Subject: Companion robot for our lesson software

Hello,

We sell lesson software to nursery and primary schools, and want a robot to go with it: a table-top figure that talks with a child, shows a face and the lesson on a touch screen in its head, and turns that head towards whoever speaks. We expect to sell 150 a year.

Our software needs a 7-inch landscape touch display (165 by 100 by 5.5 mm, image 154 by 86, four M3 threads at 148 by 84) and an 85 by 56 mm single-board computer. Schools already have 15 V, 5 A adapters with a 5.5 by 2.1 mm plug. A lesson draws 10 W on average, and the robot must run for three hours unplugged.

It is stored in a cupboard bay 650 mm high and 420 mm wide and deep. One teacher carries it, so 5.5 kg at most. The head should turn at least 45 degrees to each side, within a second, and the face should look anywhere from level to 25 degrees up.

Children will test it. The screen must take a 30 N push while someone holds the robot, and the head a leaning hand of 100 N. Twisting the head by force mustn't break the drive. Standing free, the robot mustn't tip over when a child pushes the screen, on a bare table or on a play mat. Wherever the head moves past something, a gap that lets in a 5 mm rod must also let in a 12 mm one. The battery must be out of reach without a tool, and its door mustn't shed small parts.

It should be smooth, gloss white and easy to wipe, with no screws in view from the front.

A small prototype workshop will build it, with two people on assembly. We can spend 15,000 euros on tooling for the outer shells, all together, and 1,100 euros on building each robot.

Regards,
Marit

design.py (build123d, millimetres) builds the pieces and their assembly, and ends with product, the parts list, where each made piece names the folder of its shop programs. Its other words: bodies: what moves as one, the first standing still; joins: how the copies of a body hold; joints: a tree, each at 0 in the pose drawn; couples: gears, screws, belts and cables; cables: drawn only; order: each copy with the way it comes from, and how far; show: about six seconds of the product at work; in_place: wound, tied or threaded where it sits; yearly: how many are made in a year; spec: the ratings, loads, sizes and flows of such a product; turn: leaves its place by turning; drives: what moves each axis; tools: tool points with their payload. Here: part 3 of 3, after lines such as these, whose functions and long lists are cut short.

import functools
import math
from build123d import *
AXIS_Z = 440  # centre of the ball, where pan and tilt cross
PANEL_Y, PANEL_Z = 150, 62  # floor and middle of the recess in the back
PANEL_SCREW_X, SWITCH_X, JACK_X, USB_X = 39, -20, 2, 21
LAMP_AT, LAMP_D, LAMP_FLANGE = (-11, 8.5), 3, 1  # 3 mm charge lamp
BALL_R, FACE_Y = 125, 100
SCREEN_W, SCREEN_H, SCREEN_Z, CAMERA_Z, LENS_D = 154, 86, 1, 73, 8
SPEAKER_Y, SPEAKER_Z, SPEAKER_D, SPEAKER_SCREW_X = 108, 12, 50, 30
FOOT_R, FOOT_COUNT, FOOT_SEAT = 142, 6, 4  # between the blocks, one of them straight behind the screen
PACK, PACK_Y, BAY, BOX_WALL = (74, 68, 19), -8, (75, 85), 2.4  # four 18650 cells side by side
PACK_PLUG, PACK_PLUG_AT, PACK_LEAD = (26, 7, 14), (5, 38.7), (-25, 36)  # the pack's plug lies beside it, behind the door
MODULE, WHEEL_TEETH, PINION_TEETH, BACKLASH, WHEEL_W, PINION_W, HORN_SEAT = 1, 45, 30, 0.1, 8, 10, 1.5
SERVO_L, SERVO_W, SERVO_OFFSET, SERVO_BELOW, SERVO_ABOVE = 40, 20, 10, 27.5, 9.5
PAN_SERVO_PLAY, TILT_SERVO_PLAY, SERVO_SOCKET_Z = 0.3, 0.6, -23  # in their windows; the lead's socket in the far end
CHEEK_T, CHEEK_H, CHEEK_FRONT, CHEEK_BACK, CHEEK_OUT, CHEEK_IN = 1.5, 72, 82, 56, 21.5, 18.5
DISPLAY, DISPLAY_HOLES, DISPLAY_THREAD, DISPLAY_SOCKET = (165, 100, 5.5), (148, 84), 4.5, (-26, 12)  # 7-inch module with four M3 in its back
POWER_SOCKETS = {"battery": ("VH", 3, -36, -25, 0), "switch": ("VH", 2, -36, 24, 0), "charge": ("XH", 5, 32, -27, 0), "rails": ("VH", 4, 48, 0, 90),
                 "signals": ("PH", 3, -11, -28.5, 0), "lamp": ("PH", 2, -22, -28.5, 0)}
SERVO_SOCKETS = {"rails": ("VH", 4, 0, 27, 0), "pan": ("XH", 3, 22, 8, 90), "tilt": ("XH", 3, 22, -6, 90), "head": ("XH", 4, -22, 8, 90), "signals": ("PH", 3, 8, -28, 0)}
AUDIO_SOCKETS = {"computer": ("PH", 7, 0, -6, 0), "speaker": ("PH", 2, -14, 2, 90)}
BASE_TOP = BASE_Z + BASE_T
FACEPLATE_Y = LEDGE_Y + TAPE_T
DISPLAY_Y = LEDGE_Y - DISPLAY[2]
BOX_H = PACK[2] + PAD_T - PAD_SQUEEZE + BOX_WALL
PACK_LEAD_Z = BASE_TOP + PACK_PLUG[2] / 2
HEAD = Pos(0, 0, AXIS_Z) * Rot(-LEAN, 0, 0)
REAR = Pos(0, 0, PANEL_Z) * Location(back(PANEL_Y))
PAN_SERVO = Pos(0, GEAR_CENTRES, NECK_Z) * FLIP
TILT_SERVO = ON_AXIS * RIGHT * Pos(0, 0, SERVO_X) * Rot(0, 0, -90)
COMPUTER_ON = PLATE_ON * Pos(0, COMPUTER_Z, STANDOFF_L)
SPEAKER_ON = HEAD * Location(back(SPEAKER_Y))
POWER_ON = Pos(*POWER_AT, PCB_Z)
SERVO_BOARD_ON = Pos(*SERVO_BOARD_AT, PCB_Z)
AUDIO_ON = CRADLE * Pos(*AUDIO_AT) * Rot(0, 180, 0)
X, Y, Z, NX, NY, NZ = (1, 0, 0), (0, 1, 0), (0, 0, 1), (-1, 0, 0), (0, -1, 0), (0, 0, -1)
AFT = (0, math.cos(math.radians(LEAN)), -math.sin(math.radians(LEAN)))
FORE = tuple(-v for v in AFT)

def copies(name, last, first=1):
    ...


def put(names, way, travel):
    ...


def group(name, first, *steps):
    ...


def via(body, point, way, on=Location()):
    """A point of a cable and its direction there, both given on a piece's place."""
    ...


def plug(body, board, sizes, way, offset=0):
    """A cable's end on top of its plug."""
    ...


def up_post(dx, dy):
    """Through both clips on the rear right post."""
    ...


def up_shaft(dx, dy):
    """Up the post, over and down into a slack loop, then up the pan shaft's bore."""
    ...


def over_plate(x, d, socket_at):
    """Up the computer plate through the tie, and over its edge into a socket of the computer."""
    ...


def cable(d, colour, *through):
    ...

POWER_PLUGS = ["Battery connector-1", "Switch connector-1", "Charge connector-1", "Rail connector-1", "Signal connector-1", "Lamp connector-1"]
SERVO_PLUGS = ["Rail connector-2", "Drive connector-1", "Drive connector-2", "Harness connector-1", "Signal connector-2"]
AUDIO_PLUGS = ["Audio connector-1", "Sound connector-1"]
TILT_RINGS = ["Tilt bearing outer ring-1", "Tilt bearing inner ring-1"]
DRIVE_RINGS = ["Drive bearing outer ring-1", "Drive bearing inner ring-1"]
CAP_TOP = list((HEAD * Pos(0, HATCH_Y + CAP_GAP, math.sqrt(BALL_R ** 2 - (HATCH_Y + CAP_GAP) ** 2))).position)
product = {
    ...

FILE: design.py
    "couples": [{"follows": "pan servo", "drive": "pan", "ratio": -WHEEL_TEETH / PINION_TEETH, "between": ["Pan pinion-1", "Pan wheel-1"]}],
    "drives": [
        {"joint": "pan", "by": ["Servo case-1", "Servo output-1"], "rated": 0.5, "peak": 1.5, "speed": 60, "brake": False},
        {"joint": "tilt", "by": ["Servo case-2", "Servo output-2"], "rated": 0.35, "peak": 1.05, "speed": 45, "brake": False},
    ],
    "tools": [{"on": "Touch screen-1", "at": list((HEAD * Pos(0, -FACEPLATE_Y, SCREEN_Z)).position), "payload_kg": 0}],  # it has no hand and carries nothing
    # Rails
    #   15 V 5 A     outside adapter -> charge socket -> charge lead (two contacts a pole) -> 5 A fuse -> 5 A diode -> bus and charger (8.4 V, 2 A; asleep without the adapter)
    #                a second 5 A diode behind the fuse shorts an adapter of the wrong polarity
    #                2.2 A while it charges and plays, 4.3 A with both servos stalled as well; the charger backs off if the adapter sags
    #   7.4 V 7.5 A  battery (protected, with thermistor) -> pack plug -> battery lead -> 7.5 A fuse -> bus
    #   6 V 5 A      bus -> switch lead -> main switch -> converter -> rail lead -> servo board's cut-out transistor and shunt -> both servos (2.3 A each at stall); the main switch is the stop, and cuts both drives
    #   5.2 V 3 A    bus -> converter -> rail lead -> servo board's controller, and 3 A fuse -> head harness -> computer -> screen, camera, audio board; 4.8 V is left at the computer at 2.1 A
    #                the main switch starts this converter; the controller holds it on until the computer has shut down, which it asks for at switch-off or at 6.4 V in the pack
    # Loads
    #   pan servo with its potentiometer: servo board, pan lead          tilt servo with its potentiometer: servo board, tilt lead through the shaft
    #   computer: serial link in the head harness, service port by the USB lead, both through the shaft; the USB lead has no VBUS core, so neither side feeds the other
    #   screen and touch: computer, DSI ribbon, and 5 V from the header by the screen lead          camera: computer, CSI ribbon
    #   microphone and amplifier: computer, I2S lead          speaker: audio board, speaker lead
    #   pack voltage, charger's state and the hold line: controller, signal lead; the screen shows level and warning          charge lamp: charger, lamp lead
    # A lead's cores are drawn as one sleeve, and a ribbon by its thickness
    # The rear panel's leads have slack to lift the shell by 100 mm. The three that enter the head unplug there, through the hatch.
    "cables": [
        cable(4, "red", via("frame", (32.5, PACK_Y + PACK[1] / 2, PACK_LEAD_Z), Y), via("frame", (PACK_PLUG_AT[0] + PACK_PLUG[0] / 2, PACK_PLUG_AT[1], PACK_LEAD_Z), NX)),  # pack's own lead
        cable(4, "red", via("frame", (PACK_PLUG_AT[0] - PACK_PLUG[0] / 2, PACK_PLUG_AT[1], PACK_LEAD_Z), NX), via("frame", (*PACK_LEAD, BASE_TOP + BOX_H), Z), via("frame", (-25, 26, 70), Z),
              via("frame", (-30, 46, 92), (-0.2, 1, 0)), via("frame", (-36, 66, 70), NZ), plug("frame", POWER_ON, POWER_SOCKETS["battery"], NZ)),  # battery lead
        cable(4, "red", via("frame", (SWITCH_X + 3.5, PANEL_Y - 15, PANEL_Z), NY), via("frame", (-18, 100, PANEL_Z + 2), NY), via("frame", (-25, 79, 85), Z), via("frame", (-28, 79, 120), Z), via("frame", (-32, 97, 139), (-0.2, 1, 0)),
              via("frame", (-36, 115, 120), NZ), plug("frame", POWER_ON, POWER_SOCKETS["switch"], NZ)),  # switch lead
        cable(4, "black", via("frame", (JACK_X, PANEL_Y - 11, PANEL_Z), NY), via("frame", (JACK_X, 118, 83), Z), via("frame", (14, 90, 138), (0.5, -1, 0)), via("frame", (28, 64, 110), NZ),
              plug("frame", POWER_ON, POWER_SOCKETS["charge"], NZ)),  # charge lead
        *[cable(1.2, colour, via("frame", (LAMP_AT[0] - side, LAMP_AT[1], -LAMP_FLANGE - 4), NZ, REAR), via("frame", (side - LAMP_AT[0], 124, 92), Z), via("frame", (side - 4, 94, 146), (-0.5, -1, 0)),
                via("frame", (side - 20, 63, 110), NZ), plug("frame", POWER_ON, POWER_SOCKETS["lamp"], NZ, side)) for colour, side in (("red", -1), ("black", 1))],  # lamp lead, two wires
        cable(2.5, "blue", plug("frame", POWER_ON, POWER_SOCKETS["signals"], Z), via("frame", (6, 34, 58), (1, -1.4, 0)), via("frame", (62, -22, 58), (1, -0.4, 0)),
              plug("frame", SERVO_BOARD_ON, SERVO_SOCKETS["signals"], NZ)),  # signal lead
        cable(5, "red", plug("frame", POWER_ON, POWER_SOCKETS["rails"], Z), via("frame", (86, 74, 66), (0.7, -1, 0)), plug("frame", SERVO_BOARD_ON, SERVO_SOCKETS["rails"], NZ)),  # rail lead
        cable(3, "orange", plug("frame", SERVO_BOARD_ON, SERVO_SOCKETS["pan"], Z), via("frame", (94, 30, 58), (-1, 1, 0.3)), *up_post(5.8, 0),
              via("frame", (86, 38, 184), (1, -0.8, 0)), via("frame", (102, 26, 162), NZ),
              via("frame", (102, 3, 139), NY), via("frame", (100, -20, 162), Z), via("frame", (72, 26, 262), Z),
              via("frame", (SERVO_OFFSET + SERVO_L / 2 - 1, 0, SERVO_SOCKET_Z), NX, PAN_SERVO)),  # pan lead
        cable(3, "orange", plug("frame", SERVO_BOARD_ON, SERVO_SOCKETS["tilt"], Z), via("frame", (78, 22, 48), (-1, 1, 0)), *up_shaft(4.5, 0),
              via("neck", (SERVO_OFFSET + SERVO_L / 2 - 1, 0, SERVO_SOCKET_Z), NX, TILT_SERVO)),  # tilt lead
        cable(5, "black", plug("frame", SERVO_BOARD_ON, SERVO_SOCKETS["head"], Z), *up_shaft(-2, 4), via("neck", (-19, 6, 414), Z),
              *over_plate(-2.1, 5, (24.5, 35.5, 12))),  # head harness
        cable(3.5, "grey", via("frame", (USB_X, PANEL_Y - 12, PANEL_Z), NY), via("frame", (42, 92, PANEL_Z), (0.6, -1, 0)), *up_shaft(-2.5, -3.5), via("neck", (-22, -2, 412), Z), via("neck", (-22, 14, 440), (0, 1, 0.6)),
              *over_plate(2.5, 3.5, (-25, 35.5, 6))),  # USB lead
        cable(0.5, "white", via("head", (0, 4.5 - DISPLAY_Y, SCREEN_Z + 14), Y, HEAD), via("head", (4, -10, 60), (0, 1, 0.4), HEAD), via("head", (1, 54, 72), Y, HEAD), via("head", (0, 40.5, 5), NY, COMPUTER_ON)),  # DSI ribbon
        cable(2.5, "red", via("head", (DISPLAY_SOCKET[0], 8 - DISPLAY_Y, SCREEN_Z + DISPLAY_SOCKET[1]), Y, HEAD), via("head", (-30, -10, 52), (0, 1, 0.4), HEAD), via("head", (-30, 66, 60), (0, 1, -0.3), HEAD),
              via("head", (26, 42, 26), (-0.2, -1, 0), COMPUTER_ON), via("head", (24.5, 30, 15.6), NZ, COMPUTER_ON)),  # screen lead
        cable(0.5, "white", via("head", (0, 4.1 - CHEEK_FRONT, CAMERA_Z - 6), Y, HEAD), via("head", (12, 58, 72), Y, HEAD), via("head", (-16.5, 30, 20), NY, COMPUTER_ON), via("head", (-16.5, -3, 7.1), NZ, COMPUTER_ON)),  # CSI ribbon
        cable(4, "blue", plug("head", AUDIO_ON, AUDIO_SOCKETS["computer"], Z), via("head", (4, 4, 82), (-0.6, 1, 0), HEAD), via("head", (-24, 68, 70), (-0.1, 1, -0.6), HEAD), via("head", (24.5, 30, 32), NY, COMPUTER_ON),
              via("head", (24.5, 13, 15.6), NZ, COMPUTER_ON)),  # I2S lead
        *[cable(1.2, colour, plug("head", AUDIO_ON, AUDIO_SOCKETS["speaker"], Z, side), via("head", (30, 20, 84 + side), (-0.4, 1, 0), HEAD), via("head", (4 + side, 84, 62 + side), (-0.1, 1, -1), HEAD),
                via("head", (-4 * side, SPEAKER_Z + 20, -7), NY, SPEAKER_ON)) for colour, side in (("red", -1), ("black", 1))],  # speaker lead, two wires
    ],
    # The cables are threaded and plugged in between these steps, before the shell and the cap go on
    # Base, pan drive and head are each built and tried in the open. For service the cap comes off, then the head after one set screw, then its back or the body's shell.
    "order": [
        {"put": ["Base plate-1"]}, put([*copies("Foot nut", FOOT_COUNT), *copies("Door nut", 2)], Z, 6), put([*copies("Board standoff", 8), *copies("Foot", 3), *copies("Glide", 3)], NZ, 12),
        put(copies("Foot screw", FOOT_COUNT), NZ, 18),
        group("battery box", "Battery box-1", put([*copies("Box insert", 4), "Battery pad-1"], NZ, 26)),
        group("power board", "Power board-1", put(POWER_PLUGS, Z, 10)),
        group("servo board", "Servo board-1", put(SERVO_PLUGS, Z, 10)),
        put("@battery box", Z, 10), put(copies("Box screw", 4), NZ, 12), put("@power board", Z, 10), put("@servo board", Z, 10), put(copies("Board screw", 8), Z, 10),
        group("pan drive", "Neck plate-1", put(copies("Stop screw", 2), Z, 28), put(copies("Stop nut", 2), NZ, 25), put(copies("Stop buffer", 2), NZ, 15), put("Bearing housing-1", Z, 10),
              put(["Pan bearing outer ring-1", "Pan bearing inner ring-1"], Z, 38), put(["Outer spacer-1", "Inner spacer-1"], Z, 30), put(["Pan bearing outer ring-2", "Pan bearing inner ring-2"], Z, 12),
              put("Bearing retainer-1", Z, 10), put(copies("Housing screw", 4), Z, 45),
              put("Pan shaft-1", Z, 75), put("Inner spacer-2", NZ, 40), put("Stop lug-1", NZ, 20), put("Pan wheel-1", NZ, 16), put("Circlip-1", NZ, 8),
              put(["Servo case-1", "Servo output-1"], NZ, 70), put(copies("Servo washer", 4), NZ, 30), put(copies("Servo screw", 4), NZ, 35), put("Pan pinion-1", NZ, 14), put(copies("Pinion screw", 4), NZ, 16),
              put(copies("Post", 4), NZ, 10), put(copies("Post screw", 8, 5), Z, 14), put(copies("Cable clip", 2), NZ, 150)),
        put("@pan drive", Z, 40), put(copies("Post screw", 4), NZ, 18),
        group("rear panel", "Rear panel-1", put(["Main switch-1", "Charge socket-1", "USB socket-1"], Y, 22), put(["Charge socket nut-1", "USB socket nut-1", "Charge lamp-1"], NY, 16)),
        group("ring", "Mounting block-1", *[put([f"Mounting block-{k}" for k in pair], Z, 20) for pair in ((2, 6), (3, 5), (4,))], put(copies("Block insert", 6), NZ, 16)),
        group("body", "Body front-1", put("@ring", Y, 180), put([*copies("Seam strap", 2), "Collar-1"], Y, 100), put("Body back-1", Y, 180),
              put("@rear panel", Y, 35), put(copies("Panel screw", 2), Y, 22), {"put": copies("Panel nut", 2), "path": [[0, -40, 0], [0, 0, -80]]}),
        put("@body", Z, 370), put(copies("Shell screw", 6), NZ, 18),
        group("shield", "Neck shield-1", put(copies("Shield insert", 2), Z, 8), put(copies("Pillar", 6, 5), Z, 10)),
        group("right cheek", "Head cheek-1", put(["Cheek nut-2", "Cheek nut-3"], FORE, 5)),
        group("left cheek", "Head cheek-2", put(["Cheek nut-1", "Cheek nut-4"], FORE, 5)),
        group("audio board", "Audio board-1", put(AUDIO_PLUGS, AFT, 10)),
        group("cradle", "Screen cradle-1", put([*copies("Cradle insert", 4), *copies("Small insert", 4)], AFT, 8), put("Camera-1", AFT, 22), put("@audio board", AFT, 10),
              put(copies("Small screw", 4), AFT, 8), put("Microphone boot-1", FORE, 18)),
        group("faceplate", "Faceplate-1", put(["Faceplate tape-1", "Screen gasket-1"], AFT, 5)),
        group("face", "Head front-1", put("@cradle", AFT, 110), put([*copies("Head lip", 4), *copies("Ear lip", 2)], AFT, 20), put("Touch screen-1", FORE, 20), put(copies("Screen screw", 4), AFT, 14),
              put("@faceplate", FORE, 12)),
        group("computer", "Computer plate-1", put([*copies("Board spacer", 4), *copies("Pillar nut", 4)], FORE, 12), put(["Computer-1", *copies("Pillar", 4)], AFT, 10), put(copies("Spacer screw", 4), AFT, 22)),
        group("head back", "Head back-1", put("Hatch ring-1", FORE, 100)),
        group("speaker", "Speaker mount-1", put(copies("Small insert", 6, 5), FORE, 8), put("Speaker-1", FORE, 8), put(copies("Small screw", 6, 5), FORE, 20)),
        group("cap", "Head cap-1", put("@speaker", FORE, 40), put("Cap hook-1", FORE, 30)),
        group("yoke", "Yoke-1", put("Stop screw-3", X, 28), put("Stop nut-3", NX, 25), put("Stop buffer-3", NX, 16), put(TILT_RINGS, NX, 8), put(DRIVE_RINGS, X, 8)),
        group("head", "Neck hub-1", put("Key pin-1", NY, 10), put("@yoke", Z, 10), put("Servo arm-1", Z, 95), put(copies("Yoke screw", 4), Z, 16), put("@shield", NZ, 45), put(copies("Shield screw", 2), Z, 14),
              {"put": ["Servo case-2", "Servo output-2"], "path": [[-16, 0, 0], [0, 40, 0]]}, put("Drive hub-1", X, 22), put("@right cheek", X, 25), put(copies("Horn screw", 4), X, 28),
              put(copies("Servo washer", 8, 5), NX, 6), put(copies("Servo screw", 8, 5), NX, 10),
              put("Stop sleeve-1", X, 18), put("Stop nut-4", Y, 30), put("Stop screw-4", X, 28),
              put("Tilt pivot-1", NX, 18), put("Pivot washer-1", X, 10), put("Pivot nut-1", X, 10), put("@left cheek", NX, 25), put(copies("Cheek screw", 4), NX, 8),
              put("@face", FORE, 110), put(copies("Cradle screw", 4), AFT, 10), put("@computer", AFT, 10), put(copies("Back pillar", 4), AFT, 10),
              put("@head back", AFT, 100), put(copies("Back screw", 4), AFT, 14)),
        put("@head", Z, 60), put("Hub screw-1", Y, 10), {"put": ["Cable tie-1"], "in_place": "tied"},
        {"put": ["@cap"], "turn": {"at": CAP_TOP, "axis": X, "angle": 20}, "path": [[0, 9, -15], [0, 40, -10]]}, put(copies("Head screw", 4), AFT, 30),
        group("door", "Battery door-1", put(copies("Door screw", 2), NZ, 12), put(copies("Retaining washer", 2), Z, 8)),
        put(["Battery-1", "Pack plug-1"], NZ, 35), put("@door", NZ, 12),
    ],

    "show": [
        {"light": True, "seconds": 0.4},
        {"move": {"pan": -42, "tilt": 6}, "seconds": 0.9},
        {"move": {"pan": 42, "tilt": 18}, "seconds": 1.6},
        {"move": {"pan": 0, "tilt": -9}, "seconds": 1},
        {"move": {"tilt": 14}, "seconds": 0.7},
        {"move": {"tilt": -8}, "seconds": 0.7},
        {"move": {"tilt": 0}, "seconds": 0.5},
    ],
    "spec": {
        "grams": 4500,
        "size": [None, None, AXIS_Z + BALL_R], "volts": 7.4, "watts": 10, "run_hours": 3,
        "loads": [{"on": "Touch screen-1", "newtons": 30, "way": AFT}, {"on": "Head front-1", "newtons": 100, "way": NZ}],  # what the screen's mount bears while the robot is held, and a hand that leans on the head
    },
}
